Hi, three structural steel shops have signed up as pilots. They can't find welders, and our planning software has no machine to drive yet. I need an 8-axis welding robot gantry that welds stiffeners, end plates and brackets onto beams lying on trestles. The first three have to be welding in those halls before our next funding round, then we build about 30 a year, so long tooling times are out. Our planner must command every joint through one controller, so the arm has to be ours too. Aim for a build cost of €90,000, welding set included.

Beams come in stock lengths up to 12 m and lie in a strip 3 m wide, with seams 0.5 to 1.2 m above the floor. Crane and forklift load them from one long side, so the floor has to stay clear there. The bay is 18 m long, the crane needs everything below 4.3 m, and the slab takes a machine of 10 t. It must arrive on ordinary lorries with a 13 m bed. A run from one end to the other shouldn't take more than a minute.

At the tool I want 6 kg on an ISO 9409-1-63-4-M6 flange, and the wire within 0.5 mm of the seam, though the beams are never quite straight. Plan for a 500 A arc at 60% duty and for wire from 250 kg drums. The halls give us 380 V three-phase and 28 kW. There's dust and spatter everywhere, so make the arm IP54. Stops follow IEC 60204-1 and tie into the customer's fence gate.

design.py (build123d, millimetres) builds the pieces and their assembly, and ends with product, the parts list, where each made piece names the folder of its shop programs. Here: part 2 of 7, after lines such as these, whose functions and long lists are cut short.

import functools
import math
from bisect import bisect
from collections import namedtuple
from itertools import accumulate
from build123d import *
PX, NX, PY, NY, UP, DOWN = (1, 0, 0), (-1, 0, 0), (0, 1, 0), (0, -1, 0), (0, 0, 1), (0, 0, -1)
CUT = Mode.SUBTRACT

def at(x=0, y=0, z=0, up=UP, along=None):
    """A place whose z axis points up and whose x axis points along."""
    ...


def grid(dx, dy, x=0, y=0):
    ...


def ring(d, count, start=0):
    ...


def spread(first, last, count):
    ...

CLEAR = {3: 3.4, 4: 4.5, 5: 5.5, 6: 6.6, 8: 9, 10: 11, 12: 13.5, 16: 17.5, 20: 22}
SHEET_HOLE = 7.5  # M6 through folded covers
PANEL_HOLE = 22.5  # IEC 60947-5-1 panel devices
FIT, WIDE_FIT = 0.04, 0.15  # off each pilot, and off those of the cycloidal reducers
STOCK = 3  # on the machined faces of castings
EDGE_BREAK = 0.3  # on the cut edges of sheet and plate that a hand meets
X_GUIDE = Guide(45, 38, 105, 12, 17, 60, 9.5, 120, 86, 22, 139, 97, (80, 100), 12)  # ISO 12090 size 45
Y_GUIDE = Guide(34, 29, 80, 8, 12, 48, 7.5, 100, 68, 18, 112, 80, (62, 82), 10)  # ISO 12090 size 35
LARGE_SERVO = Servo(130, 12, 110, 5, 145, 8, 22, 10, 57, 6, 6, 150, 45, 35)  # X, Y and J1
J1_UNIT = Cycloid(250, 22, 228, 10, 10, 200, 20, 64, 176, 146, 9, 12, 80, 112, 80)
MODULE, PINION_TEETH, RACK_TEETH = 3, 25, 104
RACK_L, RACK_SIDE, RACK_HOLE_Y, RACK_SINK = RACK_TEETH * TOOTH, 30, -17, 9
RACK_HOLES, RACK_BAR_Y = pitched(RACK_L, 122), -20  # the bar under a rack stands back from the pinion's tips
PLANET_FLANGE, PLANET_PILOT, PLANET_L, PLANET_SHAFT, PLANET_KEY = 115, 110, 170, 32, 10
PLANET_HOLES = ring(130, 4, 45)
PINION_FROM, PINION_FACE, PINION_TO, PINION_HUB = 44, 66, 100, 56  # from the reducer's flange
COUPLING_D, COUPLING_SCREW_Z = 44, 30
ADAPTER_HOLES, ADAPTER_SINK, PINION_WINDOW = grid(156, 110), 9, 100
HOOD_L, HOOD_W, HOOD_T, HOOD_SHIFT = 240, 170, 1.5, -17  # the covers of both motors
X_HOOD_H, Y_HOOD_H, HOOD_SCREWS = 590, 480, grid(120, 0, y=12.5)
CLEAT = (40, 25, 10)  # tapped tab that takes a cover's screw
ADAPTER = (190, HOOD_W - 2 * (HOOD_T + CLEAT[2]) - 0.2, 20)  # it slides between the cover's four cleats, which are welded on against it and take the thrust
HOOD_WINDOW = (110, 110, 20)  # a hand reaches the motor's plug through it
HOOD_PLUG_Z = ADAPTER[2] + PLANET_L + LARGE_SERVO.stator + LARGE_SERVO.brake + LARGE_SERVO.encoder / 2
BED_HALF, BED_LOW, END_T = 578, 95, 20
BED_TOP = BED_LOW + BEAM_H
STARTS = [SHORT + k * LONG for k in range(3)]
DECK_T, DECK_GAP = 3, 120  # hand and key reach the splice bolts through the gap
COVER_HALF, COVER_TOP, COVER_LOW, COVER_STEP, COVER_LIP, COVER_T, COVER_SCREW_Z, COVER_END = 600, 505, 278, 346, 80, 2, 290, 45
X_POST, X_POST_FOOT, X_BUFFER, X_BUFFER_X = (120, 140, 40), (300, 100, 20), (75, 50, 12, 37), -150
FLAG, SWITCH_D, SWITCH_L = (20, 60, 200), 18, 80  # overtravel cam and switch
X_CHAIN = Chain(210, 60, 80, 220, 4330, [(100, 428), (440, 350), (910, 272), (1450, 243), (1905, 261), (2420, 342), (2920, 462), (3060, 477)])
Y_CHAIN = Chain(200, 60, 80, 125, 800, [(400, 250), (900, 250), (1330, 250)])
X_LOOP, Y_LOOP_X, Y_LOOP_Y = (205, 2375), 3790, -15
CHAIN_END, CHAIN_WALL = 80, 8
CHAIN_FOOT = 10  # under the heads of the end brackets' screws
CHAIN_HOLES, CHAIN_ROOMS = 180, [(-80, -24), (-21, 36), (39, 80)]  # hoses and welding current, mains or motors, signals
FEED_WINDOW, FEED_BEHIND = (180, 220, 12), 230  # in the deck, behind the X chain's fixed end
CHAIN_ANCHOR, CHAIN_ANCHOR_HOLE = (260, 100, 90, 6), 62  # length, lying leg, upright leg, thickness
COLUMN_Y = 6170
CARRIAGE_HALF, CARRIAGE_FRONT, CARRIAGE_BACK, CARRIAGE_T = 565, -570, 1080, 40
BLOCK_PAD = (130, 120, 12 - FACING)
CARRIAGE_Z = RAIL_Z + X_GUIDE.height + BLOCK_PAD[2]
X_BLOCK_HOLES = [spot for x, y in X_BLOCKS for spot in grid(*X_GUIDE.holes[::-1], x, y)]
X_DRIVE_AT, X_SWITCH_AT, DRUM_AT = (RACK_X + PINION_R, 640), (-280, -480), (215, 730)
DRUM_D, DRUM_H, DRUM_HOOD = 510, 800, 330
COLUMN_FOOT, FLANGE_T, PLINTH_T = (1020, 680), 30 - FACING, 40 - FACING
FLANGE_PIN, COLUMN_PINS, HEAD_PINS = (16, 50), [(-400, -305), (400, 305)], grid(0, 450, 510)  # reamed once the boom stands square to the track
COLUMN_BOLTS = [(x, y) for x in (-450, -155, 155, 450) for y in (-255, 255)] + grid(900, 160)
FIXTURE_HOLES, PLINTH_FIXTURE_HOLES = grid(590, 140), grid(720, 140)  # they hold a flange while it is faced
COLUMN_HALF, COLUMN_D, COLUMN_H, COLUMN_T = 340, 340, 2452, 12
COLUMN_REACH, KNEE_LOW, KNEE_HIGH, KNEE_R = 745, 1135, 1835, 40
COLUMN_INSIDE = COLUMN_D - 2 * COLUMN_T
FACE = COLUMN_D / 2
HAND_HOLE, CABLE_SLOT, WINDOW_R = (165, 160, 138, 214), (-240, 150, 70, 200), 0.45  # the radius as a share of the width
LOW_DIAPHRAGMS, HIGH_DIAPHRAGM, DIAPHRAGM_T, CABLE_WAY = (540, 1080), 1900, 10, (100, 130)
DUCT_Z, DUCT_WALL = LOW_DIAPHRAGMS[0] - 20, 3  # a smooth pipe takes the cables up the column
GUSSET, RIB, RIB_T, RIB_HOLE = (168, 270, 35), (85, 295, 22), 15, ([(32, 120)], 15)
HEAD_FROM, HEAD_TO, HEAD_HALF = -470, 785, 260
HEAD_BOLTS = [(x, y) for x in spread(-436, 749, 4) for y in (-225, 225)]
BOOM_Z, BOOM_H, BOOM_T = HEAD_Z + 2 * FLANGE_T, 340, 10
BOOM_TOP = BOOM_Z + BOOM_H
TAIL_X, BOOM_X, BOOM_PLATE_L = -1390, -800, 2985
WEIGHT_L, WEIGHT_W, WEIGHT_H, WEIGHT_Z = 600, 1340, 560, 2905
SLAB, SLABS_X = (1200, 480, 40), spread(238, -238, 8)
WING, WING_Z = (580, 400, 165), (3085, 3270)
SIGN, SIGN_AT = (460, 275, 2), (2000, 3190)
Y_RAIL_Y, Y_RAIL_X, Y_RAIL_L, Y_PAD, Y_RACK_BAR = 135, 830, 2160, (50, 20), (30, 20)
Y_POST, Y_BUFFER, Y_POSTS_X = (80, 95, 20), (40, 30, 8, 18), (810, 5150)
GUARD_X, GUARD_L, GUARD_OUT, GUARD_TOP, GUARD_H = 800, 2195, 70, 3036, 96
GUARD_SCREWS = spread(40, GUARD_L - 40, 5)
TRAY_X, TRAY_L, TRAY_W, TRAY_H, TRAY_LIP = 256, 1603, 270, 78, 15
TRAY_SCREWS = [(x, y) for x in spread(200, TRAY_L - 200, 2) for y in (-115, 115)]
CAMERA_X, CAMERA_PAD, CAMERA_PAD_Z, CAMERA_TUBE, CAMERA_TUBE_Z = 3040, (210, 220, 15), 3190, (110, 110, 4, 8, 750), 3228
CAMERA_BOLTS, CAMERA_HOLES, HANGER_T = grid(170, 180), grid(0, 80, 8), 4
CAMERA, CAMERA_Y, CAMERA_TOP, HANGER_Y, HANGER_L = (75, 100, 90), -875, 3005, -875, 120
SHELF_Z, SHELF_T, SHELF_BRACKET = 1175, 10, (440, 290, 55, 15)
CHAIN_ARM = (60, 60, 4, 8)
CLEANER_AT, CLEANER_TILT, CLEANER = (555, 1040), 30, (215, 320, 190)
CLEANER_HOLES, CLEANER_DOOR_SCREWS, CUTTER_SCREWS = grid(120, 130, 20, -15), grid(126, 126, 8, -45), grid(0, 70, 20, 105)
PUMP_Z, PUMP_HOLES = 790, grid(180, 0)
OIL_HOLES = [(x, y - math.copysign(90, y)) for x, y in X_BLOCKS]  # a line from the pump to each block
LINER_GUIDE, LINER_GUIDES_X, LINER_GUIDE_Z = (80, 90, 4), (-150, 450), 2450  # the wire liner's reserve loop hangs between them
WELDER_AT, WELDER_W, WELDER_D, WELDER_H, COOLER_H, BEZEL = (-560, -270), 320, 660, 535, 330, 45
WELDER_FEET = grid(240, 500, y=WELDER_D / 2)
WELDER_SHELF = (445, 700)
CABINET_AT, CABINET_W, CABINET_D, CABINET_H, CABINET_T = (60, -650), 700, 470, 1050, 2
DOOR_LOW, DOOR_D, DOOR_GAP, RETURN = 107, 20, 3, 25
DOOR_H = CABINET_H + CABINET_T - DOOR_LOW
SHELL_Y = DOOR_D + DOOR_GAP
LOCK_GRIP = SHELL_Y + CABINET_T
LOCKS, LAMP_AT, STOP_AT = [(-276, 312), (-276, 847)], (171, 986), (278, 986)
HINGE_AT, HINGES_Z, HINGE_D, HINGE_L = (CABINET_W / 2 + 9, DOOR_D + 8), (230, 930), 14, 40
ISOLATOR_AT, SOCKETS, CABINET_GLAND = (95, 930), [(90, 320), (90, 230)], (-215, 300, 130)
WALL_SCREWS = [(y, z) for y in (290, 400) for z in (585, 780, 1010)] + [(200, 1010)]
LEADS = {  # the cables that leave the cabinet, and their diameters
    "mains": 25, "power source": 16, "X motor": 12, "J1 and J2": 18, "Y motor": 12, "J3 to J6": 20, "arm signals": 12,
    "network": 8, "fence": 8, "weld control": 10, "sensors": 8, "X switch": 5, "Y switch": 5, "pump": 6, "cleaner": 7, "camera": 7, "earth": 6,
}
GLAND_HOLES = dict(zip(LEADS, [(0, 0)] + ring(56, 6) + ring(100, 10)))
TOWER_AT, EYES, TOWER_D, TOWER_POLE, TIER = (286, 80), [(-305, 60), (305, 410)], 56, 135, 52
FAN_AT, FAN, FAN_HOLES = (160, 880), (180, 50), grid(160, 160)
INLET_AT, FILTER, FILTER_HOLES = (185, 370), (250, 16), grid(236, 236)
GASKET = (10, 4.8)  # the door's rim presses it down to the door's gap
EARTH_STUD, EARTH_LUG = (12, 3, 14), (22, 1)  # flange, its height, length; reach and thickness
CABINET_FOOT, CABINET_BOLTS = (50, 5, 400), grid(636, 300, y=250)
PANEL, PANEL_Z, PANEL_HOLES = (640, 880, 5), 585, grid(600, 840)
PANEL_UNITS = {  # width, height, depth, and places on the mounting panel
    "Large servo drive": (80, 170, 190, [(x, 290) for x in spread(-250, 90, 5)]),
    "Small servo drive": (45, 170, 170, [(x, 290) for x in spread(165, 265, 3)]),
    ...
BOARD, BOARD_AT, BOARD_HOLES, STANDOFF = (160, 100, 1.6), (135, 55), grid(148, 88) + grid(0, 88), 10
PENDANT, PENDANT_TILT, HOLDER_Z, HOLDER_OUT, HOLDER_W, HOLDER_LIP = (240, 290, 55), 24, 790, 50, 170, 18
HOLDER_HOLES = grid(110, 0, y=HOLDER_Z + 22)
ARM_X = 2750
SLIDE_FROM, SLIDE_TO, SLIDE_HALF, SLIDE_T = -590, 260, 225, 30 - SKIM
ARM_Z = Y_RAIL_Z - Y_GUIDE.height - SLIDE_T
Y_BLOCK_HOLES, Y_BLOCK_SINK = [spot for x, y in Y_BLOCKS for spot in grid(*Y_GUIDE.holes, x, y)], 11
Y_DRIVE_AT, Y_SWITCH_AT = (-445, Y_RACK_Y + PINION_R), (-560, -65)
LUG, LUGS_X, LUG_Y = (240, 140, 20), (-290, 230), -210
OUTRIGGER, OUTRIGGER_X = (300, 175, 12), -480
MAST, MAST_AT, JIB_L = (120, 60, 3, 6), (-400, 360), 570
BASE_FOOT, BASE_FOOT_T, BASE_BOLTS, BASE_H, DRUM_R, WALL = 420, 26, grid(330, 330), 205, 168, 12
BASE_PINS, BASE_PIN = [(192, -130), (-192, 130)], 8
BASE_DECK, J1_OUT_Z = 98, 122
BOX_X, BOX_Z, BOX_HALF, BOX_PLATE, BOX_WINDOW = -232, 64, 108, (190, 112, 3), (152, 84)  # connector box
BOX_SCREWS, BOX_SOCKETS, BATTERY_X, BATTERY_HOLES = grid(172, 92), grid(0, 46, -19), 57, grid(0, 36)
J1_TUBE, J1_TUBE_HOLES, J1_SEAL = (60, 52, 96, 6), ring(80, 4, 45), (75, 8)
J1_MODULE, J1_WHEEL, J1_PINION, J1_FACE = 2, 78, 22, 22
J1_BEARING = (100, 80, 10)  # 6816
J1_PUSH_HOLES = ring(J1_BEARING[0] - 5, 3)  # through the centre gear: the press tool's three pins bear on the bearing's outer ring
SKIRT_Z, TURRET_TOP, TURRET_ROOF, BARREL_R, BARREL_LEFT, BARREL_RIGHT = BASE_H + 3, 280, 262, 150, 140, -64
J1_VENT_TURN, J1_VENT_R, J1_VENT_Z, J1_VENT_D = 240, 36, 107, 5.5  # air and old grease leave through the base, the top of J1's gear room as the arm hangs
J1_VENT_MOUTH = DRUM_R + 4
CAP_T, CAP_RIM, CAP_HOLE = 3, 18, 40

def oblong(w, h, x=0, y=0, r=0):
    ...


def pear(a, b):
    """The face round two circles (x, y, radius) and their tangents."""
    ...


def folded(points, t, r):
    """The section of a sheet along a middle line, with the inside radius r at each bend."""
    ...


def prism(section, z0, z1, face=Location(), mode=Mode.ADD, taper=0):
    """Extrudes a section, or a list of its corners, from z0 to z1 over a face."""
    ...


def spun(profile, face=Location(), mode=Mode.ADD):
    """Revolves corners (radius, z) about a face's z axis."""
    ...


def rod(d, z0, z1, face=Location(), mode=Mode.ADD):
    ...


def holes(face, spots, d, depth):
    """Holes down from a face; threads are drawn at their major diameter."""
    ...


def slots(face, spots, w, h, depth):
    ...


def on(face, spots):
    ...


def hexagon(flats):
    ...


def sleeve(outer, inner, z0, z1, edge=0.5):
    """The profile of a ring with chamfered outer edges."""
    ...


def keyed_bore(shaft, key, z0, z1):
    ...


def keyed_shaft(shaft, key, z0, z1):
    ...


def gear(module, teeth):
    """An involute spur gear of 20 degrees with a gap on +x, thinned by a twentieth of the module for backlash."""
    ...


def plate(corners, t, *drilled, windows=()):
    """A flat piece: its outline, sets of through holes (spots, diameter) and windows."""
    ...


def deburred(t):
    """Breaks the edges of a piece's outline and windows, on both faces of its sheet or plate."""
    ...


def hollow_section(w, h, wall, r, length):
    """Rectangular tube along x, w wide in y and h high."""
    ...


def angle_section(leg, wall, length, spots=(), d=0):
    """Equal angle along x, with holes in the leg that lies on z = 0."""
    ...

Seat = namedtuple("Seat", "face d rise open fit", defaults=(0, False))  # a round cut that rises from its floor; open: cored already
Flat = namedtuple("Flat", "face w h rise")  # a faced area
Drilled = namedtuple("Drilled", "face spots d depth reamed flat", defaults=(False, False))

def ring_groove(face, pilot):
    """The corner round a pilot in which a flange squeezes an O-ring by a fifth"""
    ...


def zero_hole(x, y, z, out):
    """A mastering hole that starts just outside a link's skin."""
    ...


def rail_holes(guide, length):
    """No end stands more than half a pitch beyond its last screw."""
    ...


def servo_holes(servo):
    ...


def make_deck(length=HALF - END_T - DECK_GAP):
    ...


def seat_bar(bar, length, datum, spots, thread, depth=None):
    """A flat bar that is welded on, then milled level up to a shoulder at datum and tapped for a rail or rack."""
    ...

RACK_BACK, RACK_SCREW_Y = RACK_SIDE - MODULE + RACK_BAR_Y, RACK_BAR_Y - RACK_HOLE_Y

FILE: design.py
X_BUFFER_UP, Y_BUFFER_DOWN = CARRIAGE_Z + CARRIAGE_T / 2 - BED_TOP - X_POST_FOOT[2], Y_POST[1] - Y_BUFFER[0] / 2


def buffer_post(post, height, thread):
    w, h, t = post
    return plate([(-w / 2, 0), (w / 2, 0), (w / 2, h, 15), (-w / 2, h, 15)], t, ([(0, height)], thread))


def make_track_stop():
    return buffer_post(X_POST, X_BUFFER_UP, X_BUFFER[2])


def make_track_stop_foot():
    return plate(oblong(*X_POST_FOOT[:2], r=5), X_POST_FOOT[2])


def make_boom_stop():
    return buffer_post(Y_POST, Y_BUFFER_DOWN, Y_BUFFER[2])


def make_overtravel_flag():
    return plate([(-FLAG[2] / 2, 0), (FLAG[2] / 2, 0), (FLAG[2] / 2 - 20, FLAG[1]), (20 - FLAG[2] / 2, FLAG[1])], FLAG[0])


def upper_run(chain):
    return Edge.make_spline([Vector(0, 2 * chain.radius), *(Vector(*p) for p in chain.upper)], [Vector(PX), Vector(PX)])


def energy_chain(chain):
    """A closed cable carrier in the xy plane: the lower run lies along +x from the origin, and the loop turns up at x = 0."""
    end, r, h = Vector(*chain.upper[-1]), chain.radius, chain.height / 2
    runs = [Edge.make_line((chain.fixed, 0), (0, 0)), Edge.make_three_point_arc((0, 0), (-r, r), (0, 2 * r)), upper_run(chain)]
    pins = [(run @ u, run % u) for run in runs for u in spread(0, 1, round(run.length / chain.pitch) + 1)[:-1]] + [(end, Vector(PX))]
    ends = [(Vector(chain.fixed + CHAIN_END, 0), Vector(NX)), (end + Vector(CHAIN_END, 0), Vector(PX))]
    spot = lambda pin, ahead, out: tuple(pin[0] + pin[1] * ahead + Vector(-pin[1].Y, pin[1].X) * out)[:2]
    edge = lambda out, joint: [spot(ends[0], 0, out), *(spot(pin, a, out * f) for pin in pins for a, f in joint), spot(ends[1], 0, out)]
    notch, plain = [(-6, 1), (0, 0.85), (6, 1)], [(0, 1)]
    with BuildPart() as links:
        prism(edge(h, notch) + edge(-h, notch)[::-1], -chain.width / 2, chain.width / 2)
        for room in CHAIN_ROOMS:
            prism(edge(h - CHAIN_WALL, plain) + edge(CHAIN_WALL - h, plain)[::-1], *room, mode=CUT)
        for z in (chain.width / 2, 3 - chain.width / 2):
            holes(at(z=z), [spot(pin, 0, 0) for pin in pins], 16, 3)  # pivots
        for pin, way in zip(ends, (1, -1)):
            x, y = spot(pin, way * CHAIN_END / 2, 0)
            holes(at(x, y + h, up=PY), grid(0, CHAIN_HOLES), CLEAR[8], chain.height)
            holes(at(x, y + h, up=PY), grid(0, CHAIN_HOLES), 15, chain.height - CHAIN_FOOT)
    return links.part


def make_chain_run(chain, moving):
    """The run that lies still, or the loop and the run that travel; the links are drawn as one and don't roll"""
    with BuildPart() as run:
        add(energy_chain(chain))
        split(bisect_by=Plane((0, chain.height / 2 + (1.5 if moving else 0.5), 0), z_dir=PY), keep=Keep.TOP if moving else Keep.BOTTOM)
    return run.part


def make_chain_anchor():
    length, leg, h, t = CHAIN_ANCHOR
    with BuildPart() as anchor:
        prism(folded([(leg, t / 2), (t / 2, t / 2), (t / 2, h)], t, 1.5 * t), -length / 2, length / 2, at(up=PX))
        prism(oblong(CHAIN_HOLES - 10, 60), 0, h - 26, mode=CUT)  # the cables pass here
        holes(at(z=t), grid(CHAIN_HOLES, 0, y=CHAIN_ANCHOR_HOLE), CLEAR[8], t)
    return anchor.part


def make_chain_plate():
    return plate(oblong(CHAIN_HOLES + 50, 60), CLEAT[2], (grid(CHAIN_HOLES, 0), 8))


@deburred(DECK_T)
def make_feed_deck():
    with BuildPart() as deck:  # the chain's fixed end is screwed on here, and the supply comes up behind it
        add(make_deck(as_cut=True))
        holes(at(z=DECK_T), grid(CHAIN_HOLES, 0, X_LOOP[0], X_FIXED_Y - STARTS[1] - END_T - DECK_GAP), CLEAR[8], DECK_T)
        prism(oblong(*FEED_WINDOW[:2], X_LOOP[0], X_FIXED_Y + FEED_BEHIND - STARTS[1] - END_T - DECK_GAP, FEED_WINDOW[2]), 0, DECK_T, mode=CUT)
    return deck.part


X_FIXED_Y, Y_FIXED_X = X_LOOP[1] + X_CHAIN.fixed + CHAIN_END / 2, Y_LOOP_X - Y_CHAIN.fixed - CHAIN_END / 2

# ---------------------------------------------------------------- rack drives: z along the shaft from the reducer's flange, x toward the rack


def make_planetary_housing():
    with BuildPart() as housing:
        prism(oblong(PLANET_FLANGE, PLANET_FLANGE, r=10), -22, 0)
        spun(sleeve(PLANET_PILOT - FIT, 0, -1, 10))
        rod(PLANET_FLANGE - 1, -105, -22)  # ring gear of both stages
        prism(oblong(LARGE_SERVO.frame, LARGE_SERVO.frame, r=9), -PLANET_L, -105)
        holes(at(), PLANET_HOLES, 8, 18)
        holes(at(z=-PLANET_L, up=DOWN), servo_holes(LARGE_SERVO), LARGE_SERVO.screw, 18)
        spun([(0, -PLANET_L), (LARGE_SERVO.pilot / 2, -PLANET_L), (LARGE_SERVO.pilot / 2, 7 - PLANET_L), (COUPLING_D / 2 + 0.5, 7 - PLANET_L), (COUPLING_D / 2 + 0.5, -100),
              (8.1, -100), (8.1, -70), (45.1, -70), (45.1, -25), (22.55, -25), (22.55, 10), (0, 10)], mode=CUT)
        rod(12, 0, LARGE_SERVO.frame, at(z=COUPLING_SCREW_Z - PLANET_L, up=NX), CUT)  # way to the coupling's screw
    return housing.part


def make_planetary_output():
    with BuildPart() as shaft:
        rod(90, -69.5, -25.5)  # planet carrier
        rod(17, -69.5, -45, mode=CUT)
        rod(45, -25.5, PINION_FROM)
        keyed_shaft(PLANET_SHAFT, PLANET_KEY, PINION_FROM, PINION_TO - 1)
        holes(at(z=PINION_TO - 1), [(0, 0)], 10, 26)
    return shaft.part


def make_planetary_input():
    with BuildPart() as coupling:
        rod(COUPLING_D, LARGE_SERVO.shoulder - PLANET_L, -100.5)
        rod(16, -100.5, -45.5)  # sun gear
        keyed_bore(LARGE_SERVO.shaft, LARGE_SERVO.key, -PLANET_L, LARGE_SERVO.shaft_l + 2 - PLANET_L)
        rod(6, 0, COUPLING_D, at(z=COUPLING_SCREW_Z - PLANET_L, up=NX), CUT)
    return coupling.part


def pinion(module, teeth, hub, start, face, end, shaft, key):
    with BuildPart() as wheel:
        prism(gear(module, teeth), face, end)
        spun([(0, start), (hub / 2 - 0.5, start), (hub / 2, start + 0.5), (hub / 2, face), (0, face)])
        keyed_bore(shaft, key, start, end)
    return wheel.part


def make_rack_pinion():
    return pinion(MODULE, PINION_TEETH, PINION_HUB, PINION_FROM, PINION_FACE, PINION_TO, PLANET_SHAFT, PLANET_KEY)


def end_washer(d, t, screw):
    with BuildPart() as washer:
        rod(d, 0, t)
        rod(CLEAR[screw], 0, t, mode=CUT)
    return washer.part


def make_rack_pinion_washer():
    return end_washer(45, 3, 10)


def make_drive_adapter():
    with BuildPart() as adapter:
        prism(oblong(*ADAPTER[:2], r=8), 0, ADAPTER[2])
        rod(PLANET_PILOT, 0, ADAPTER[2], mode=CUT)
        holes(at(z=ADAPTER[2]), PLANET_HOLES, CLEAR[8], ADAPTER[2])
        holes(at(z=ADAPTER[2]), PLANET_HOLES, 15, ADAPTER_SINK)
        holes(at(z=ADAPTER[2]), ADAPTER_HOLES, 12.5, ADAPTER[2])  # room to draw the pinion into mesh
    return adapter.part


PLUG_WINDOW_FACE = at(HOOD_L / 2 - HOOD_T, 0, HOOD_PLUG_Z, PX)


def plug_window():
    prism(oblong(*HOOD_WINDOW[:2], r=HOOD_WINDOW[2]), 0, HOOD_T, PLUG_WINDOW_FACE, CUT)


def hood_half(height):
    """Two of these, welded at the corners, go round a motor."""
    x, y, t = HOOD_L / 2, HOOD_W / 2, HOOD_T
    with BuildPart() as half:
        prism(folded([(t - x, t / 2 - y), (x - t / 2, t / 2 - y), (x - t / 2, y)], t, t), 0, height)
        holes(at(y=-y, up=NY), HOOD_SCREWS, SHEET_HOLE, t)
    return half.part


@deburred(HOOD_T)
def make_x_motor_cover():
    return hood_half(X_HOOD_H)


@deburred(HOOD_T)
def make_x_motor_cover_back():
    with BuildPart() as cover:
        add(hood_half(X_HOOD_H))
        plug_window()
    return cover.part


@deburred(HOOD_T)
def make_y_motor_cover(plug=False):
    rows = spread(270, 440, 7)
    with BuildPart() as cover:
        add(hood_half(Y_HOOD_H))
        holes(at(y=-HOOD_W / 2, up=NY), [(x, z) for x in spread(-78, 78, 3) for z in rows], 9, HOOD_T)
        if plug:
            plug_window()
        else:
            holes(at(HOOD_L / 2, up=PX), [(y, z) for y in spread(-54, 54, 3) for z in rows], 9, HOOD_T)
    return cover.part


@deburred(HOOD_T)
def make_y_motor_cover_back():
    return make_y_motor_cover(True, as_cut=True)


@deburred(HOOD_T)
def make_motor_cover_lid():
    return plate(oblong(HOOD_L, HOOD_W, r=2), HOOD_T)


# ---------------------------------------------------------------- carriage and column


@deburred(CARRIAGE_T)
def make_carriage_plate():
    corners = oblong(2 * CARRIAGE_HALF, CARRIAGE_BACK - CARRIAGE_FRONT, y=(CARRIAGE_BACK + CARRIAGE_FRONT) / 2, r=20)
    adapter = [(X_DRIVE_AT[0] + x, X_DRIVE_AT[1] + y) for x, y in ADAPTER_HOLES]
    return plate(corners, CARRIAGE_T, (X_BLOCK_HOLES, CLEAR[12]), (adapter, 10), ([X_DRIVE_AT], PINION_WINDOW), ([X_SWITCH_AT], SWITCH_D), (OIL_HOLES, CLEAR[8]),
                 windows=[oblong(560, 260, r=60)])


def make_block_pad():
    return plate(oblong(*BLOCK_PAD[:2], r=3), BLOCK_PAD[2], (grid(*X_GUIDE.holes[::-1]), CLEAR[12]))


@deburred(PLINTH_T)
def make_column_plinth():
    return plate(oblong(*COLUMN_FOOT, r=10), PLINTH_T, (COLUMN_BOLTS, 20), (COLUMN_PINS, FLANGE_PIN[0]), (PLINTH_FIXTURE_HOLES, CLEAR[8]), windows=[oblong(640, 320, r=60)])


@deburred(FLANGE_T)
def make_column_foot():
    return plate(oblong(*COLUMN_FOOT, r=10), FLANGE_T, (COLUMN_BOLTS, CLEAR[20]), (COLUMN_PINS, FLANGE_PIN[0]), (FIXTURE_HOLES, CLEAR[8]), windows=[oblong(520, 220, r=60)])


@deburred(COLUMN_T)
def make_column_web():
    corners = [(-COLUMN_HALF, 0), (COLUMN_HALF, 0), (COLUMN_HALF, KNEE_LOW, KNEE_R), (COLUMN_REACH, KNEE_HIGH, KNEE_R + COLUMN_T), (COLUMN_REACH, COLUMN_H), (-COLUMN_HALF, COLUMN_H)]
    return plate(corners, COLUMN_T, windows=[oblong(w, h, x, z, WINDOW_R * w) for x, z, w, h in (HAND_HOLE, CABLE_SLOT)])


def make_column_back():
    return plate(oblong(COLUMN_INSIDE, COLUMN_H, y=COLUMN_H / 2), COLUMN_T)


def make_column_knee():
    t = COLUMN_T / 2
    lift = t * math.tan(math.atan2(COLUMN_REACH - COLUMN_HALF, KNEE_HIGH - KNEE_LOW) / 2)
    line = [(COLUMN_HALF - t, 0), (COLUMN_HALF - t, KNEE_LOW + lift), (COLUMN_REACH - t, KNEE_HIGH + lift), (COLUMN_REACH - t, COLUMN_H)]
    with BuildPart() as side:
        prism(folded(line, COLUMN_T, KNEE_R), -COLUMN_INSIDE / 2, COLUMN_INSIDE / 2, at(up=NY))
    return side.part


def make_column_diaphragm(reach=COLUMN_HALF):
    return plate(oblong(COLUMN_HALF + reach - 2 * COLUMN_T, COLUMN_INSIDE, x=(reach - COLUMN_HALF) / 2, r=25), DIAPHRAGM_T, ([(CABLE_WAY[0], 0)], CABLE_WAY[1]))


def make_head_diaphragm():
    return make_column_diaphragm(COLUMN_REACH)


def make_cable_duct():
    with BuildPart() as duct:
        rod(CABLE_WAY[1], 0, COLUMN_H - DUCT_Z, at(up=PX))
        rod(CABLE_WAY[1] - 2 * DUCT_WALL, 0, COLUMN_H - DUCT_Z, at(up=PX), CUT)
    return duct.part


def gusset(size, t, *drilled):
    w, h, toe = size
    return plate([(0, 0), (w, 0), (w, toe), (toe, h), (0, h)], t, *drilled)


def make_column_gusset():
    return gusset(GUSSET, RIB_T)


def make_flange_rib():
    return gusset(RIB, RIB_T)


def make_boom_rib():
    return gusset(RIB, RIB_T, RIB_HOLE)


@deburred(FLANGE_T)
def make_head_flange():
    corners = oblong(HEAD_TO - HEAD_FROM, 2 * HEAD_HALF, x=(HEAD_TO + HEAD_FROM) / 2, r=5)
    return plate(corners, FLANGE_T, (HEAD_BOLTS, CLEAR[20]), (HEAD_PINS, FLANGE_PIN[0]), (FIXTURE_HOLES, CLEAR[8]), ([(CABLE_WAY[0], 0)], CABLE_WAY[1]))


@deburred(SHELF_BRACKET[3])
def make_shelf_bracket():
    w, h, band, t = SHELF_BRACKET
    return plate([(0, 0), (0, -h), (30, -h), (w, -25), (w, 0)], t, windows=[[(band / 2, -band, 10), (band / 2, 1.3 * band - h, 10), (w - 2.8 * band, -band, 10)]])


def make_liner_guide():
    w, reach, t = LINER_GUIDE
    return plate([(-w / 2, -reach), (w / 2, -reach), (w / 2, w / 2, 30), (-w / 2, w / 2, 30)], t, ([(0, 0)], CAP_HOLE))


def make_edging(w, h, r, t):
    rim = lambda out: oblong(w + 2 * out, h + 2 * out, r=r + out)
    with BuildPart() as edging:
        prism(rim(0), 0, t)
        for z in (-3, t):
            prism(rim(4), z, z + 3)
        prism(rim(-4), -3, t + 3, mode=CUT)
    return edging.part


@deburred(SHELF_T)
def make_cabinet_shelf():
    depth = -FACE - CABINET_AT[1]
    return plate(oblong(CABINET_W, depth, y=depth / 2, r=5), SHELF_T, (CABINET_BOLTS, 8), ([CABINET_GLAND[:2]], CABINET_GLAND[2]))


@deburred(SHELF_T)
def make_welder_shelf():
    w, d = WELDER_SHELF
    return plate(oblong(w, d, -COLUMN_HALF - w / 2 - WELDER_AT[0], d / 2 - 10, 5), SHELF_T, (WELDER_FEET, CLEAR[8]))


X_MOVING_Y, X_MOVING_Z = X_LOOP[1] + X_CHAIN.upper[-1][0] + CHAIN_END / 2 - COLUMN_Y, BED_TOP + X_CHAIN.upper[-1][1]
CHAIN_ARM_L = -FACE - X_MOVING_Y - CHAIN_ANCHOR_HOLE


def make_chain_arm():
    return hollow_section(*CHAIN_ARM, CHAIN_ARM_L)


@deburred(SHELF_T)
def make_cleaner_bracket():
    spots = [tuple((Rot(0, 0, -CLEANER_TILT) * Pos(*spot)).position)[:2] for spot in CLEANER_HOLES]
    root = COLUMN_HALF - CLEANER_AT[0]
    return plate([(root, -190), (50, -140, 10), (140, 40, 10), (10, 125, 10), (-110, -40, 20), (root, -40)], SHELF_T, (spots, CLEAR[8]))


# ---------------------------------------------------------------- boom


@deburred(BOOM_T)
def make_boom_web(length=BOOM_PLATE_L):
    return plate(oblong(length, BOOM_H, length / 2, BOOM_H / 2), BOOM_T)  # in lengths that fit the laser's table


@deburred(BOOM_T)
def make_tail_web():
    return make_boom_web(BOOM_X - TAIL_X, as_cut=True)


def make_boom_chord(length=BOOM_PLATE_L):
    return plate(oblong(length, COLUMN_D - 2 * BOOM_T, length / 2), BOOM_T)


def make_root_chord():
    with BuildPart() as chord:
        add(make_boom_chord())
        holes(at(z=BOOM_T), [(CABLE_WAY[0] - BOOM_X, 0)], CABLE_WAY[1], BOOM_T)
    return chord.part


def make_tail_chord():
    return make_boom_chord(BOOM_X - TAIL_X)


def make_boom_diaphragm():
    return plate(oblong(COLUMN_D - 2 * BOOM_T, BOOM_H - 2 * BOOM_T, r=25), DIAPHRAGM_T, ([(0, 0)], CABLE_WAY[1]))


@deburred(BOOM_T)
def make_boom_cap():
    return plate(oblong(COLUMN_D, BOOM_H), BOOM_T)


def make_counterweight_floor():
    return plate(oblong(WEIGHT_L - 2 * BOOM_T, WEIGHT_W - 2 * BOOM_T), BOOM_T)


@deburred(BOOM_T)
def make_counterweight_wall():
    return plate(oblong(WEIGHT_W - 2 * BOOM_T, WEIGHT_H, y=WEIGHT_H / 2), BOOM_T)

@deburred(BOOM_T)
def make_counterweight_end():
    return plate(oblong(WEIGHT_L, WEIGHT_H, y=WEIGHT_H / 2), BOOM_T)


@deburred(SLAB[2])
def make_counterweight_slab():
    return plate(oblong(*SLAB[:2], y=SLAB[1] / 2, r=10), SLAB[2], (grid(800, 0, y=SLAB[1] - 90), 70))


@deburred(RIB_T)
def make_counterweight_wing():
    length, out, flat = WING
    return plate([(0, 0), (length, 0), (length, 20), (flat, out), (0, out)], RIB_T)


@deburred(RIB_T)
def make_counterweight_stay():
    rise = WEIGHT_Z + WEIGHT_H - round(BOOM_TOP)
    return plate([(0, 0), (WING[0], 0), (WING[0], 10), (WING[0] - 200, rise), (0, rise)], RIB_T)


def make_boom_rail_pad():
    return seat_bar(Y_PAD, Y_RAIL_L, Y_GUIDE.rail_w / 2, rail_holes(Y_GUIDE, Y_RAIL_L), Y_GUIDE.screw)


def make_boom_rack_bar():
    return seat_bar(Y_RACK_BAR, RACK_L, RACK_BACK, [(x, RACK_SCREW_Y) for x, _ in RACK_HOLES], 8)


@deburred(COVER_T)
def make_rail_guard():
    t = COVER_T
    with BuildPart() as guard:
        prism(folded([(-1, t / 2), (t / 2 - GUARD_OUT, t / 2), (t / 2 - GUARD_OUT, t - GUARD_H)], t, t), 0.5, GUARD_L - 0.5, at(up=PX))
        holes(at(z=t), [(x, -CLEAT[0] / 2) for x in GUARD_SCREWS], SHEET_HOLE, t)
    return guard.part


@deburred(COVER_T)
def make_chain_tray():
    t, y = COVER_T, (TRAY_W - COVER_T) / 2
    with BuildPart() as tray:
        prism(folded([(-y - TRAY_LIP, TRAY_H), (-y, TRAY_H), (-y, t / 2), (y, t / 2), (y, TRAY_H), (y + TRAY_LIP, TRAY_H)], t, t), 0.5, TRAY_L - 0.5, at(up=PX))
        holes(at(z=t), TRAY_SCREWS, SHEET_HOLE, t)
        holes(at(z=t), grid(0, CHAIN_HOLES, Y_FIXED_X - TRAY_X - TRAY_L), CLEAR[8], t)
    return tray.part


@deburred(SIGN[2])
def make_sign_board():
    return plate(oblong(*SIGN[:2], r=3), SIGN[2])


def make_camera_pad(d=10):
    return plate(oblong(*CAMERA_PAD[:2], r=5), CAMERA_PAD[2], (CAMERA_BOLTS, d))


def make_camera_arm_flange():
    return make_camera_pad(CLEAR[10])


def make_camera_arm():
    return hollow_section(*CAMERA_TUBE)


def make_camera_arm_cap():
    return plate(oblong(*CAMERA_TUBE[:2], r=CAMERA_TUBE[3]), 3)


HANGER_H = CAMERA_TUBE_Z - CAMERA_TUBE[1] / 2 - CAMERA_TOP


def make_camera_hanger():
    t = HANGER_T
    with BuildPart() as hanger:
        prism(folded([(30, t / 2), (-30, t / 2), (-30, HANGER_H - t / 2), (-75, HANGER_H - t / 2)], t, 1.5 * t), -HANGER_L / 2, HANGER_L / 2, at(up=NY))
        holes(at(z=t), CAMERA_HOLES, CLEAR[6], t)
    return hanger.part


def make_locating_camera():
    w, length, h = CAMERA
    with BuildPart() as camera:
        prism(oblong(w, h, y=-h / 2, r=6), -length / 2, length / 2, at(up=NY))
        holes(at(y=HANGER_Y - CAMERA_Y), CAMERA_HOLES, 6, 12)
        holes(at(z=-h, up=DOWN), grid(0, 48), 40, 4)  # lens and light
    return camera.part


# ---------------------------------------------------------------- slide


ARM_SEAT = at(up=DOWN, along=NY)


@deburred(SLIDE_T)
def make_slide_plate():
    with BuildPart() as slide:
        prism(oblong(SLIDE_TO - SLIDE_FROM, 2 * SLIDE_HALF, (SLIDE_TO + SLIDE_FROM) / 2, r=10), 0, SLIDE_T)
        holes(at(z=SLIDE_T), Y_BLOCK_HOLES, CLEAR[10], SLIDE_T)
        holes(at(z=Y_BLOCK_SINK), Y_BLOCK_HOLES, 17.5, Y_BLOCK_SINK)
        holes(at(z=SLIDE_T), BASE_BOLTS, 20, SLIDE_T)
        holes(ARM_SEAT, BASE_PINS, BASE_PIN, SLIDE_T)
        holes(at(*Y_DRIVE_AT, SLIDE_T, along=NY), ADAPTER_HOLES, 10, SLIDE_T)
        holes(at(z=SLIDE_T), [Y_DRIVE_AT], PINION_WINDOW, SLIDE_T)
        holes(at(z=SLIDE_T), [Y_SWITCH_AT], SWITCH_D, SLIDE_T)
    return slide.part


def make_slide_lug():
    length, h, t = LUG
    return plate([(0, 0), (0, -h, 5), (length, -h, 5), (length, 0)], t, ([(length / 2, 45 - h)], 36))


def make_chain_outrigger():
    return plate(oblong(*OUTRIGGER[:2], OUTRIGGER_X, SLIDE_HALF + OUTRIGGER[1] / 2, 5), OUTRIGGER[2])


TRAY_Z = BOOM_TOP + CLEAT[2]
Y_MOVING_X, Y_MOVING_Z = Y_LOOP_X - Y_CHAIN.upper[-1][0] - CHAIN_END / 2 - ARM_X, TRAY_Z + COVER_T + Y_CHAIN.upper[-1][1] - ARM_Z
JIB_Z = Y_MOVING_Z - CHAIN_ANCHOR[3] + CHAIN_ANCHOR[2]


def make_chain_mast():
    return hollow_section(*MAST, JIB_Z - OUTRIGGER[2])


def make_chain_jib():
    with BuildPart() as jib:  # its open ends are deburred by hand, with no step of their own
        add(hollow_section(*MAST, JIB_L))
        chamfer(jib.faces().filter_by(Axis.X).edges(), EDGE_BREAK)
    return jib.part


# ---------------------------------------------------------------- welding set: x across, y from the front, z up


def welding_case(height):
    """The steel case behind the front of the power source or the cooler."""
    with BuildPart() as case:
        prism(oblong(WELDER_W, height - 10, y=height / 2 + 5, r=14), -WELDER_D, -BEZEL, at(up=NY))
        for place in on(at(), WELDER_FEET):
            rod(36, 0, 10, place)
    return case.part


def make_cooler_case():
    with BuildPart() as case:
        add(welding_case(COOLER_H))
        for x in (3 - WELDER_W / 2, WELDER_W / 2):
            slots(at(x, up=PX), [(y, z) for y in (380, 500) for z in spread(60, 270, 11)], 85, 9, 3)  # louvres
        holes(at(z=14), WELDER_FEET, 8, 14)
        holes(at(z=COOLER_H), WELDER_FEET, 37, 5)  # the power source's feet stand in these
    return case.part


def make_power_source_case():
    with BuildPart() as case:
        add(welding_case(WELDER_H))
        for x in (-130, 130):  # carrying rails
            prism([(70, WELDER_H - 1), (620, WELDER_H - 1), (590, WELDER_H + 22), (100, WELDER_H + 22)], x - 12, x + 12, at(up=PX))
        for place in on(at(z=WELDER_H), [(75, 75), (-100, 330)]):  # lifting eyes
            rod(20, -1, 26, place)
            with Locations(place * at(z=42, up=NY)):
                Torus(20, 6)
    return case.part


COOLER_INSETS = [[(s * 75, 45, 8), (s * 140, 45, 8), (s * 140, 285, 8), (s * 92, 285, 8), (s * 75, 140, 8)] for s in (-1, 1)] + [[(-48, 30), (48, 30), (48, 150), (68, 315), (-68, 315), (-48, 150)]]
WELDER_INSETS = [[(s * 78, 55, 8), (s * 140, 55, 8), (s * 140, 285, 8), (s * 78, 262, 8)] for s in (-1, 1)] + [oblong(124, 275, y=160, r=6)]
WELDER_PANEL = [(-70, 312, 8), (70, 312, 8), (140, 345, 8), (140, WELDER_H - 13, 12), (-140, WELDER_H - 13, 12), (-140, 345, 8)]


def make_welding_front(height, insets):
    with BuildPart() as front:
        prism(oblong(WELDER_W + 6, height - 8, y=height / 2 + 5, r=18), -BEZEL, 0, at(up=NY))
        chamfer(front.faces().sort_by(Axis.Y)[0].edges(), 8)
        for inset in insets:
            prism(inset, -BEZEL, 0, at(up=NY), CUT)
        prism(oblong(WELDER_W - 30, 290, y=165), -BEZEL, 10 - BEZEL, at(up=NY), CUT)
    return front.part


def make_welding_grille(insets):
    with BuildPart() as grille:
        prism(oblong(WELDER_W - 30, 290, y=165), -BEZEL, 10 - BEZEL, at(up=NY))
        for inset in insets:
            prism(inset, 10 - BEZEL, -8, at(up=NY))
        slots(at(y=8, up=NY), [(x, 150) for x in spread(-36, 36, 5)], 8, 200, 8)
        for place in on(at(y=8, up=NY), grid(220, 0, y=100) + [(110, 170)] * (insets is WELDER_INSETS)):
            rod(40, 0, 18, place)  # sockets
    return grille.part


def make_power_source_panel():
    with BuildPart() as panel:
        prism(WELDER_PANEL, -BEZEL, 4, at(up=NY))
        slots(at(y=-4, up=NY), grid(120, 0, y=450), 80, 36, 2)  # displays
        for place in on(at(y=-4, up=NY), grid(130, 0, y=385)):
            rod(34, 0, 16, place)
    return panel.part


def make_wire_drum():
    r = DRUM_D / 2
    with BuildPart() as drum:
        spun([(0, 0), (r, 0), (r, DRUM_H), (r - 6, DRUM_H), (r - 6, 620), (150, 620), (150, 10), (0, 10)])  # with its coil of wire
    return drum.part


def make_drum_hood():
    r = DRUM_D / 2
    with BuildPart() as hood:
        spun([(r - 6, 0), (r, 0), (r, 40), (20, DRUM_HOOD), (5, DRUM_HOOD), (5, DRUM_HOOD - 8), (18, DRUM_HOOD - 8), (r - 6, 38)])
    return hood.part


CUTTER_FACE, REAMER_FACE = at(CLEANER[0] / 2, up=PX), at(60, 70, 140, PY)


def make_torch_cleaner():
    w, h, d = CLEANER
    with BuildPart() as cleaner:  # its back lies on z = 0
        prism([(-w / 2, -h / 2, 8), (w / 2, -h / 2, 8), (w / 2, 70), (15, 70), (15, h / 2, 8), (-w / 2, h / 2, 8)], 0, d)
        prism(oblong(150, 150, 8, -45, 6), d - 6, d, mode=CUT)
        slots(at(z=d), [(-45, 110)], 70, 40, 8)
        holes(at(z=16), CLEANER_HOLES, 8, 16)
        holes(at(z=d - 6), CLEANER_DOOR_SCREWS, 4, 12)
        holes(CUTTER_FACE, CUTTER_SCREWS, 6, 12)
        holes(REAMER_FACE, [(0, 0)], 20, 24)
    return cleaner.part


def make_cleaner_door():
    with BuildPart() as door:
        prism(oblong(148, 148, 8, -45, 6), CLEANER[2] - 6, CLEANER[2] - 2)
        rod(16, CLEANER[2] - 2, CLEANER[2] + 10, at(8, 8))
        holes(at(z=CLEANER[2]), CLEANER_DOOR_SCREWS, CLEAR[4], 6)
    return door.part


def make_cleaner_reamer():
    with BuildPart() as reamer:
        spun(sleeve(62, 0, 0, 115, 4))
        rod(20, -20, 0)
        rod(32, 90, 115, mode=CUT)  # the nozzle goes in here
    return reamer.part


def make_wire_cutter():
    with BuildPart() as cutter:
        prism(oblong(105, 175, CLEANER[0] / 2 + 52.5, 60, 5), 40, CLEANER[2] - 20)
        slots(at(CLEANER[0] / 2 + 52, 147.5, 105, PY), [(0, 0)], 40, 60, 20)
        holes(CUTTER_FACE * Pos(0, 0, 105), CUTTER_SCREWS, CLEAR[6], 105)
        holes(CUTTER_FACE * Pos(0, 0, 105), CUTTER_SCREWS, 11, 99)
    return cutter.part


def make_oil_pump():
    with BuildPart() as pump:  # its back lies on z = 0
        prism(oblong(210, 60, r=6), 0, 4)
        prism(oblong(150, 100, y=15, r=10), 4, 125)
        rod(44, 125, 140, at(30, 15))  # gauge
        holes(at(z=4), PUMP_HOLES, CLEAR[6], 4)
    return pump.part


def make_oil_tank():
    with BuildPart() as tank:
        prism(oblong(160, 165, y=-117.5, r=14), 6, 135)
        prism(oblong(152, 157, y=-113.5, r=10), 10, 131, mode=CUT)
    return tank.part


# ---------------------------------------------------------------- cabinet: x across, y from the door's face, z from the shelf


@deburred(CABINET_T)
def make_cabinet_shell():
    t = CABINET_T
    x, front, back = (CABINET_W - t) / 2, SHELL_Y + t / 2, CABINET_D - t / 2
    lip = CABINET_W / 2 - RETURN
    left, right = at(t - CABINET_W / 2, up=PX), at(CABINET_W / 2, up=PX)
    with BuildPart() as shell:
        prism(folded([(-lip, front), (-x, front), (-x, back), (x, back), (x, front), (lip, front)], t, t), 0, CABINET_H)
        prism(oblong(CABINET_W - 80, 2 * DOOR_LOW - 10, r=10), -CABINET_D, t - CABINET_D, at(up=NY), CUT)  # the sides are its legs
        holes(left, [ISOLATOR_AT, *SOCKETS], PANEL_HOLE, t)
        holes(left, WALL_SCREWS, CLEAR[6], t)
        slots(right * Pos(*INLET_AT), [(y, z) for y in (-55, 55) for z in spread(-98, 98, 15)], 100, 8, t)  # air inlet
        holes(right * Pos(*INLET_AT), FILTER_HOLES, CLEAR[5], t)
        slots(right * Pos(*FAN_AT), [(0, z) for z in spread(-72, 72, 13)], 140, 8, t)
        holes(right * Pos(*FAN_AT), FAN_HOLES, CLEAR[5], t)
    return shell.part


@deburred(CABINET_T)
def make_cabinet_roof():
    corners = oblong(CABINET_W, CABINET_D - SHELL_Y, y=(CABINET_D + SHELL_Y) / 2, r=2 * CABINET_T)
    return plate(corners, CABINET_T, ([TOWER_AT], PANEL_HOLE), (EYES, CLEAR[12]))


def make_cabinet_floor():
    corners = oblong(CABINET_W - 2 * CABINET_T, CABINET_D - SHELL_Y - 2 * CABINET_T, y=(CABINET_D + SHELL_Y) / 2, r=3)
    return plate(corners, CABINET_T, ([CABINET_GLAND[:2]], CABINET_GLAND[2]))


def make_cabinet_grommet():
    with BuildPart() as entry:  # its membrane grips and seals each cable
        add(make_grommet(CABINET_GLAND[2] + 0.1, CABINET_T))
        rod(CABINET_GLAND[2] - 4, -3, CABINET_T + 3)
        for lead, d in LEADS.items():
            holes(at(z=CABINET_T + 3), [GLAND_HOLES[lead]], d, CABINET_T + 6)
    return entry.part


@deburred(CABINET_T)
def make_cabinet_lip():
    return plate(oblong(CABINET_W - 2 * RETURN, RETURN - CABINET_T), CABINET_T)


def make_door_gasket():
    w, t = GASKET
    return plate(oblong(CABINET_W, DOOR_H), t, windows=[oblong(CABINET_W - 2 * w, DOOR_H - 2 * w)])


def make_inlet_filter():
    side, depth = FILTER
    with BuildPart() as frame:  # its mat isn't drawn
        prism(oblong(side, side, r=6), 0, depth)
        prism(oblong(side - 26, side - 26), 0, depth - 3, mode=CUT)
        slots(at(z=depth), grid(side / 2 - 10, side / 2 - 10), side / 2 - 18, side / 2 - 18, 3)
        holes(at(z=12), FILTER_HOLES, 5, 12)
    return frame.part


def make_earth_stud():
    flange, t, length = EARTH_STUD
    with BuildPart() as pin:
        rod(flange, 0, t)
        spun(sleeve(6, 0, 0, length))
    return pin.part


def make_earth_lug():
    reach, t = EARTH_LUG
    with BuildPart() as lug:
        prism(pear((0, 0, EARTH_STUD[0] / 2), (reach - 8, 0, 3)), 0, t)
        rod(6, reach - 10, reach, at(z=3.5, up=PX))
        rod(6.4, 0, t, mode=CUT)
    return lug.part


def make_cabinet_foot():
    leg, wall, length = CABINET_FOOT
    x, y = CABINET_BOLTS[-1]
    return angle_section(leg, wall, length, grid(y - CABINET_BOLTS[0][1], 0, length / 2, CABINET_W / 2 - CABINET_T - x), CLEAR[10])


@deburred(CABINET_T)
def make_cabinet_door():
    t, middle = CABINET_T, DOOR_LOW + DOOR_H / 2
    pan = lambda size: folded([((t - size) / 2, DOOR_D), ((t - size) / 2, t / 2), ((size - t) / 2, t / 2), ((size - t) / 2, DOOR_D)], t, t)
    with BuildPart() as door:  # the welds that close its corners aren't drawn
        prism(pan(CABINET_W), 3 * t - DOOR_H / 2, DOOR_H / 2 - 3 * t, at(z=middle))
        prism(pan(DOOR_H), 3 * t - CABINET_W / 2, CABINET_W / 2 - 3 * t, at(z=middle, up=NX, along=UP))
        holes(at(up=NY), [*LOCKS, LAMP_AT, STOP_AT], PANEL_HOLE, t)
        holes(at(up=NY), HOLDER_HOLES, CLEAR[6], t)
    return door.part


def make_hinge_half(on_door):
    way = 1 if on_door else -1
    with BuildPart() as half:
        spun([(0, 0), (HINGE_D / 2, 0), (HINGE_D / 2, way * (HINGE_L - 6), 5), (2, way * HINGE_L), (0, way * HINGE_L)])
        prism(oblong(5, 20, -6.5, -way * 12), *sorted((way * 2, way * (HINGE_L - 8))))  # weld tab
        rod(8.1 if on_door else 8, 0, 22 if on_door else 20, mode=CUT if on_door else Mode.ADD)
    return half.part


def panel_neck(depth):
    """The M22 neck of a device that a ring nut holds in a panel; the panel's face lies on z = 0."""
    rod(22, -depth, 0)


def make_lock_barrel():
    with BuildPart() as barrel:
        spun([(0, 0), (14, 0), (12, 4), (0, 4)])
        panel_neck(LOCK_GRIP - 0.1)
        rod(13.1, -30, 4, mode=CUT)
    return barrel.part


def make_lock_plug():
    with BuildPart() as plug:
        rod(13, -LOCK_GRIP, 4.1)
        rod(17, 4.1, 6)
        prism(oblong(8, 8), -LOCK_GRIP - 2.5, -LOCK_GRIP)
        slots(at(z=6), [(0, 0)], 2, 9, 6)
        rod(5, -LOCK_GRIP - 2.5, 11 - LOCK_GRIP, mode=CUT)
    return plug.part


def make_lock_cam():
    reach = CABINET_W / 2 - RETURN + LOCKS[0][0] + 10
    with BuildPart() as cam:
        prism(oblong(reach + 10, 20, 5 - reach / 2, r=8), -LOCK_GRIP - 3, -LOCK_GRIP)
        slots(at(z=-LOCK_GRIP), [(0, 0)], 8, 8, 3)
        for side in (-1, 1):  # ramps that draw the door onto its gasket
            prism([(2.5 * side, 0), (10 * side, 0), (10 * side, -2.4)], -reach, -20, at(z=-LOCK_GRIP, up=PX), CUT)
    return cam.part


def make_pilot_lamp():
    with BuildPart() as lamp:
        spun([(0, 0), (23, 0), (23, 6), (19, 8), (17, 20, 8), (0, 20)])
        panel_neck(45)
    return lamp.part


def make_stop_button_body():
    with BuildPart() as body:
        spun([(0, 0), (33, 0), (33, 2), (15, 2), (15, 14), (0, 14)])
        panel_neck(50)
    return body.part


def make_stop_button_head():
    with BuildPart() as head:
        spun([(0, 14), (11, 14), (11, 22), (20, 24), (20, 36, 6), (0, 39)])
    return head.part


def make_isolator_body():
    with BuildPart() as body:
        spun(sleeve(86, 0, 0, 26, 3))
        panel_neck(60)
    return body.part


def make_isolator_knob():
    with BuildPart() as knob:
        spun(sleeve(66, 0, 26, 40, 3))
        prism(oblong(16, 70, r=6), 40, 58)
    return knob.part


def make_panel_socket():
    with BuildPart() as socket:
        prism(hexagon(32), 0, 5)
        spun([(0, 5), (17, 5), (17, 28), (13, 32), (11, 55), (0, 55)])  # with its keyed plug
        panel_neck(20)
    return socket.part


def make_tower_light_base():
    with BuildPart() as base:
        spun([(0, 0), (22, 0), (22, 8), (11, 14), (11, 45), (19, 52), (19, 95), (11, 102), (11, TOWER_POLE - 10), (TOWER_D / 2, TOWER_POLE), (TOWER_D / 2, TOWER_POLE + 65), (0, TOWER_POLE + 65)])
        panel_neck(16)
    return base.part


def make_tower_light_tier(height=TIER):
    with BuildPart() as tier:
        spun(sleeve(TOWER_D, 0, 0, height, 2))
    return tier.part


def make_cabinet_fan():
    side, depth = FAN
    with BuildPart() as fan:
        prism(oblong(side, side, r=6), 0, depth)
        spun(oblong(0.28 * side, depth, 0.34 * side, depth / 2), mode=CUT)
        for turn in (0, 60, 120):
            prism(oblong(side - 4, 5), 0, 4, Rot(0, 0, turn))  # struts
        holes(at(z=12), FAN_HOLES, 5, 12)
    return fan.part


def unit_holes(name):
    return grid(0, PANEL_UNITS[name][1] + 20)


PANEL_SCREWS = [(x + u, y + v) for name, unit in PANEL_UNITS.items() for x, y in unit[3] for u, v in unit_holes(name)]
EARTH_AT = (290, -335)


@deburred(PANEL[2])
def make_mounting_panel():
    board = [(BOARD_AT[0] + x, BOARD_AT[1] + y) for x, y in BOARD_HOLES]
    return plate(oblong(*PANEL[:2], r=5), PANEL[2], (PANEL_HOLES, SHEET_HOLE), (PANEL_SCREWS + [EARTH_AT], 5), (board, 3))


def make_panel_unit(name):
    w, h, d, _ = PANEL_UNITS[name]
    ways = spread(9 - w / 2, w / 2 - 9, max(w // 16, 3))
    with BuildPart() as unit:
        prism(oblong(min(w, 80), h + 36, r=3), 0, 3)
        prism(oblong(w, h, r=2), 3, d)
        slots(at(z=d), grid(0, h - 16), w, 16, 14)  # terminal ledges
        holes(at(z=d - 14), [(x, y) for x in ways for y in (8 - h / 2, h / 2 - 8)], 7, 4)
        if "drive" in name:
            slots(at(w / 2, up=PX), [(0, z) for z in spread(20, 90, 8)], h, 5, 0.3 * w)  # heat sink
            slots(at(z=d), [(0, 45), (0, 5), (0, -30)], 0.5 * w, 18, 3)  # display, bus and encoder sockets
        holes(at(z=3), unit_holes(name), CLEAR[5], 3)
    return unit.part


def make_brake_board():
    return plate(oblong(*BOARD[:2]), BOARD[2], (BOARD_HOLES, 3.2))


def make_board_standoff():
    with BuildPart() as standoff:
        prism(hexagon(5.5), 0, STANDOFF)
        rod(3, -6, 0)
        rod(3, STANDOFF - 8, STANDOFF, mode=CUT)
    return standoff.part


PENDANT_SEAT = at(0, -HOLDER_OUT, HOLDER_Z, NY) * Rot(-PENDANT_TILT, 0, 0)  # the top of the holder's slope
HOLDER_SLOPE = PENDANT[1] - 10


@deburred(CABINET_T)
def make_pendant_holder():
    t, lip = CABINET_T, PENDANT[2] + 2 * CABINET_T
    slope = [tuple((PENDANT_SEAT * Pos(0, y, z)).position)[1:] for y, z in ((0, 0), (-HOLDER_SLOPE, 0), (-HOLDER_SLOPE, lip), (HOLDER_LIP - HOLDER_SLOPE, lip))]
    with BuildPart() as holder:
        prism(folded([(-t / 2, HOLDER_Z + 38), (-t / 2, HOLDER_Z), *slope], t, t), -HOLDER_W / 2, HOLDER_W / 2, at(up=PX))
        holes(at(y=-t, up=NY), HOLDER_HOLES, CLEAR[6], t)
        prism(oblong(40, 4 * HOLDER_LIP, y=-HOLDER_SLOPE), lip / 2, lip + t, PENDANT_SEAT, CUT)  # the pendant's cable passes here
    return holder.part


def make_pendant_case():
    w, h, d = PENDANT
    with BuildPart() as case:
        prism(oblong(w, h, r=26), 0, d)
        fillet(case.edges().filter_by(Plane.XY), 9)
        prism(oblong(w - 36, h - 36, r=12), d - 4, d, mode=CUT)
    return case.part


def make_pendant_keypad():
    w, h, d = PENDANT
    with BuildPart() as keypad:
        prism(oblong(w - 36, h - 36, r=12), d - 4, d)
        prism(oblong(133, 188, -8, -14), d - 2, d, mode=CUT)
        slots(at(z=d), [(80, y) for y in spread(-95, 60, 8)] + [(x, 103) for x in spread(-70, 20, 4)], 20, 14, 1)
        rod(18, d - 1, d + 5, at(-90, 103))  # teach/auto key switch
        slots(at(-90, 103, d + 5), [(0, 0)], 2, 9, 5)
    return keypad.part


def make_pendant_screen():
    with BuildPart() as screen:
        prism(oblong(130, 185, -8, -14), PENDANT[2] - 2, PENDANT[2] - 0.5)
    return screen.part


def make_pendant_stop():
    with BuildPart() as head:
        spun([(0, 0), (10, 0), (10, 10), (17, 12), (17, 22, 5), (0, 25)], at(72, 103, PENDANT[2]))
    return head.part


# ---------------------------------------------------------------- reducers: the flange seats on z = 0 and the output looks up


def flange_holes(unit):
    return ring(unit.circle, unit.count, 180 / unit.count)


def output_holes(unit):
    return ring(unit.out_circle, unit.out_count, 180 / unit.out_count)


def input_holes(unit):
    return ring(unit.in_circle, 6)


def input_end(unit):
    return unit.out + 1 - unit.length


def make_cycloidal_case(unit):
    bore, pilot, top = unit.face / 2 + 0.1, (unit.pilot - WIDE_FIT) / 2, unit.out - 6
    with BuildPart() as case:
        spun([(bore, -unit.sunk), (pilot - 1, -unit.sunk), (pilot, 1 - unit.sunk), (pilot, 0), (unit.flange / 2, 0), (unit.flange / 2, unit.thick),
              (pilot, unit.thick), (pilot, top), (bore + 5, top), (bore + 5, top - 8), (bore, top - 8)])
        holes(at(z=unit.thick), flange_holes(unit), CLEAR[unit.screw], unit.thick)
    return case.part


def make_cycloidal_seal(unit):
    r, top = (unit.face - WIDE_FIT + FIT) / 2, unit.out - 6
    with BuildPart() as seal:
        spun([(unit.face / 2 + 5.1, top - 8), (unit.face / 2 + 5.1, top), (r + 1, top), (r, top - 5), (r + 1.5, top - 6), (r + 2.5, top - 2), (r + 3.6, top - 2), (r + 3.6, top - 8)])
    return seal.part


def make_cycloidal_carrier(unit):
    cranks, crank_d = ring((unit.bore + unit.seal_ring) / 2, 3), 0.36 * (unit.seal_ring - unit.bore)
    with BuildPart() as carrier:
        spun(sleeve(unit.face - WIDE_FIT, unit.bore, 8 - unit.sunk, unit.out, 1))
        for place in on(at(), cranks):
            rod((unit.seal_ring + unit.bore) / 2 - unit.sun - 0.5, 1 - unit.sunk, 8 - unit.sunk, place)  # spur gears of the three crankshafts
        holes(at(z=unit.out), cranks, crank_d, 6)
        holes(at(z=unit.out), output_holes(unit), unit.out_screw, 2 * unit.out_screw)
        spun(oblong(4, 2.4, (unit.seal_ring + 3) / 2, unit.out - 1.2), mode=CUT)  # O-ring groove
    return carrier.part


INPUT_GEAR_END = 13  # beyond the motor's shaft


def make_input_gear(unit, servo):
    with BuildPart() as shaft:  # drawn from the motor's flange
        spun(sleeve(servo.shaft + 14, CLEAR[servo.end_screw], servo.shoulder, servo.shaft_l + 4, 1))
        spun(sleeve(unit.sun, CLEAR[servo.end_screw], servo.shaft_l, servo.shaft_l + INPUT_GEAR_END))  # its teeth lie beyond the shaft; drawn at their pitch circle
        keyed_bore(servo.shaft, servo.key, 0, servo.shaft_l + 1)
    return shaft.part


J1_GEAR_Z, J1_BEARING_Z = TURRET_TOP - LARGE_SERVO.shaft_l - 1, TURRET_ROOF - 1 - J1_BEARING[2]


def make_j1_centre_gear():
    shoulder = J1_BEARING_Z - J1_GEAR_Z - 1
    with BuildPart() as wheel:
        prism(gear(J1_MODULE, J1_WHEEL), 0, J1_FACE - 2)
        rod(J1_UNIT.bore - 0.2, -60, 0)
        rod(J1_BEARING[1] + 6, 0, shoulder)
        spun(sleeve(J1_BEARING[1], 0, 0, shoulder + J1_BEARING[2], 1))
        rod(J1_TUBE[0] + 4, -60, 60, mode=CUT)
        holes(at(z=J1_FACE - 2), J1_PUSH_HOLES, CLEAR[5], J1_FACE - 2)
    return wheel.part


def make_wave_housing(unit):
    with BuildPart() as case:
        spun(sleeve(unit.pilot - FIT, unit.shaft + 0.9, -unit.sunk, unit.out - 4, 0.8))
        spun(sleeve(unit.flange, unit.face + 2, 0, unit.thick))
        rod(unit.face + 0.2, 2, unit.out, mode=CUT)  # the output turns in here, on crossed rollers
        holes(at(z=unit.thick), flange_holes(unit), CLEAR[unit.screw], unit.thick)
    return case.part


def make_wave_output(unit):
    with BuildPart() as disc:
        spun(sleeve(unit.face - FIT, unit.shaft + 0.9, 2.3, unit.out))
        holes(at(z=unit.out), output_holes(unit), unit.out_screw, 2 * unit.out_screw)
    return disc.part


def make_wave_generator(unit):
    with BuildPart() as shaft:
        spun(sleeve(unit.shaft, unit.bore, input_end(unit), unit.out + 1))
        spun(sleeve(unit.hub - FIT, unit.bore, input_end(unit), -unit.sunk - 0.4))
        holes(at(z=input_end(unit), up=DOWN), input_holes(unit), unit.in_screw, 1.5 * unit.in_screw + 0.5)
    return shaft.part


# ---------------------------------------------------------------- arm base

J1_DECK_FACE, BOX_FACE = at(z=BASE_DECK, up=DOWN), at(BOX_X, 0, BOX_Z, NX)
BASE_CUTS = [
    Drilled(at(z=J1_OUT_Z - 6), ring(270, 4, 45), CLEAR[6], J1_OUT_Z - 6 - BASE_DECK + STOCK),  # drains
    Drilled(at(z=BASE_FOOT_T), BASE_BOLTS, CLEAR[20], BASE_FOOT_T),
    Drilled(at(z=BASE_FOOT_T + 2), BASE_PINS, BASE_PIN, BASE_FOOT_T + 2, True),
    Flat(at(-10, up=DOWN), BASE_FOOT + 50, BASE_FOOT + 20, 2 * STOCK),
    Seat(J1_DECK_FACE, 176, STOCK + 1, 50),
    Drilled(J1_DECK_FACE, J1_TUBE_HOLES, 5, 12),
    Seat(at(z=J1_OUT_Z + 4), 210, STOCK + 1, 50),
    Seat(at(z=J1_OUT_Z), J1_UNIT.face, 4, 50, True),
    Seat(at(z=BASE_DECK - 1), J1_TUBE[0], J1_OUT_Z + 1 - BASE_DECK, 50, True),
    ring_groove(J1_DECK_FACE, J1_TUBE[0]),
    Drilled(at(z=J1_OUT_Z), output_holes(J1_UNIT), CLEAR[J1_UNIT.out_screw], J1_OUT_Z - BASE_DECK),
    *(Seat(face, 42, STOCK + 1) for face in on(at(z=BASE_FOOT_T), BASE_BOLTS)),
    Flat(BOX_FACE, 2 * BOX_HALF + 24, 150, 8),
    Drilled(BOX_FACE, BOX_SCREWS, 5, 12),
]
BASE_ZERO = [zero_hole(0, -DRUM_R, BASE_H - 14, NY)]
J1_VENT_FACE = Rot(0, 0, J1_VENT_TURN) * at(J1_VENT_MOUTH, 0, J1_VENT_Z, PX)
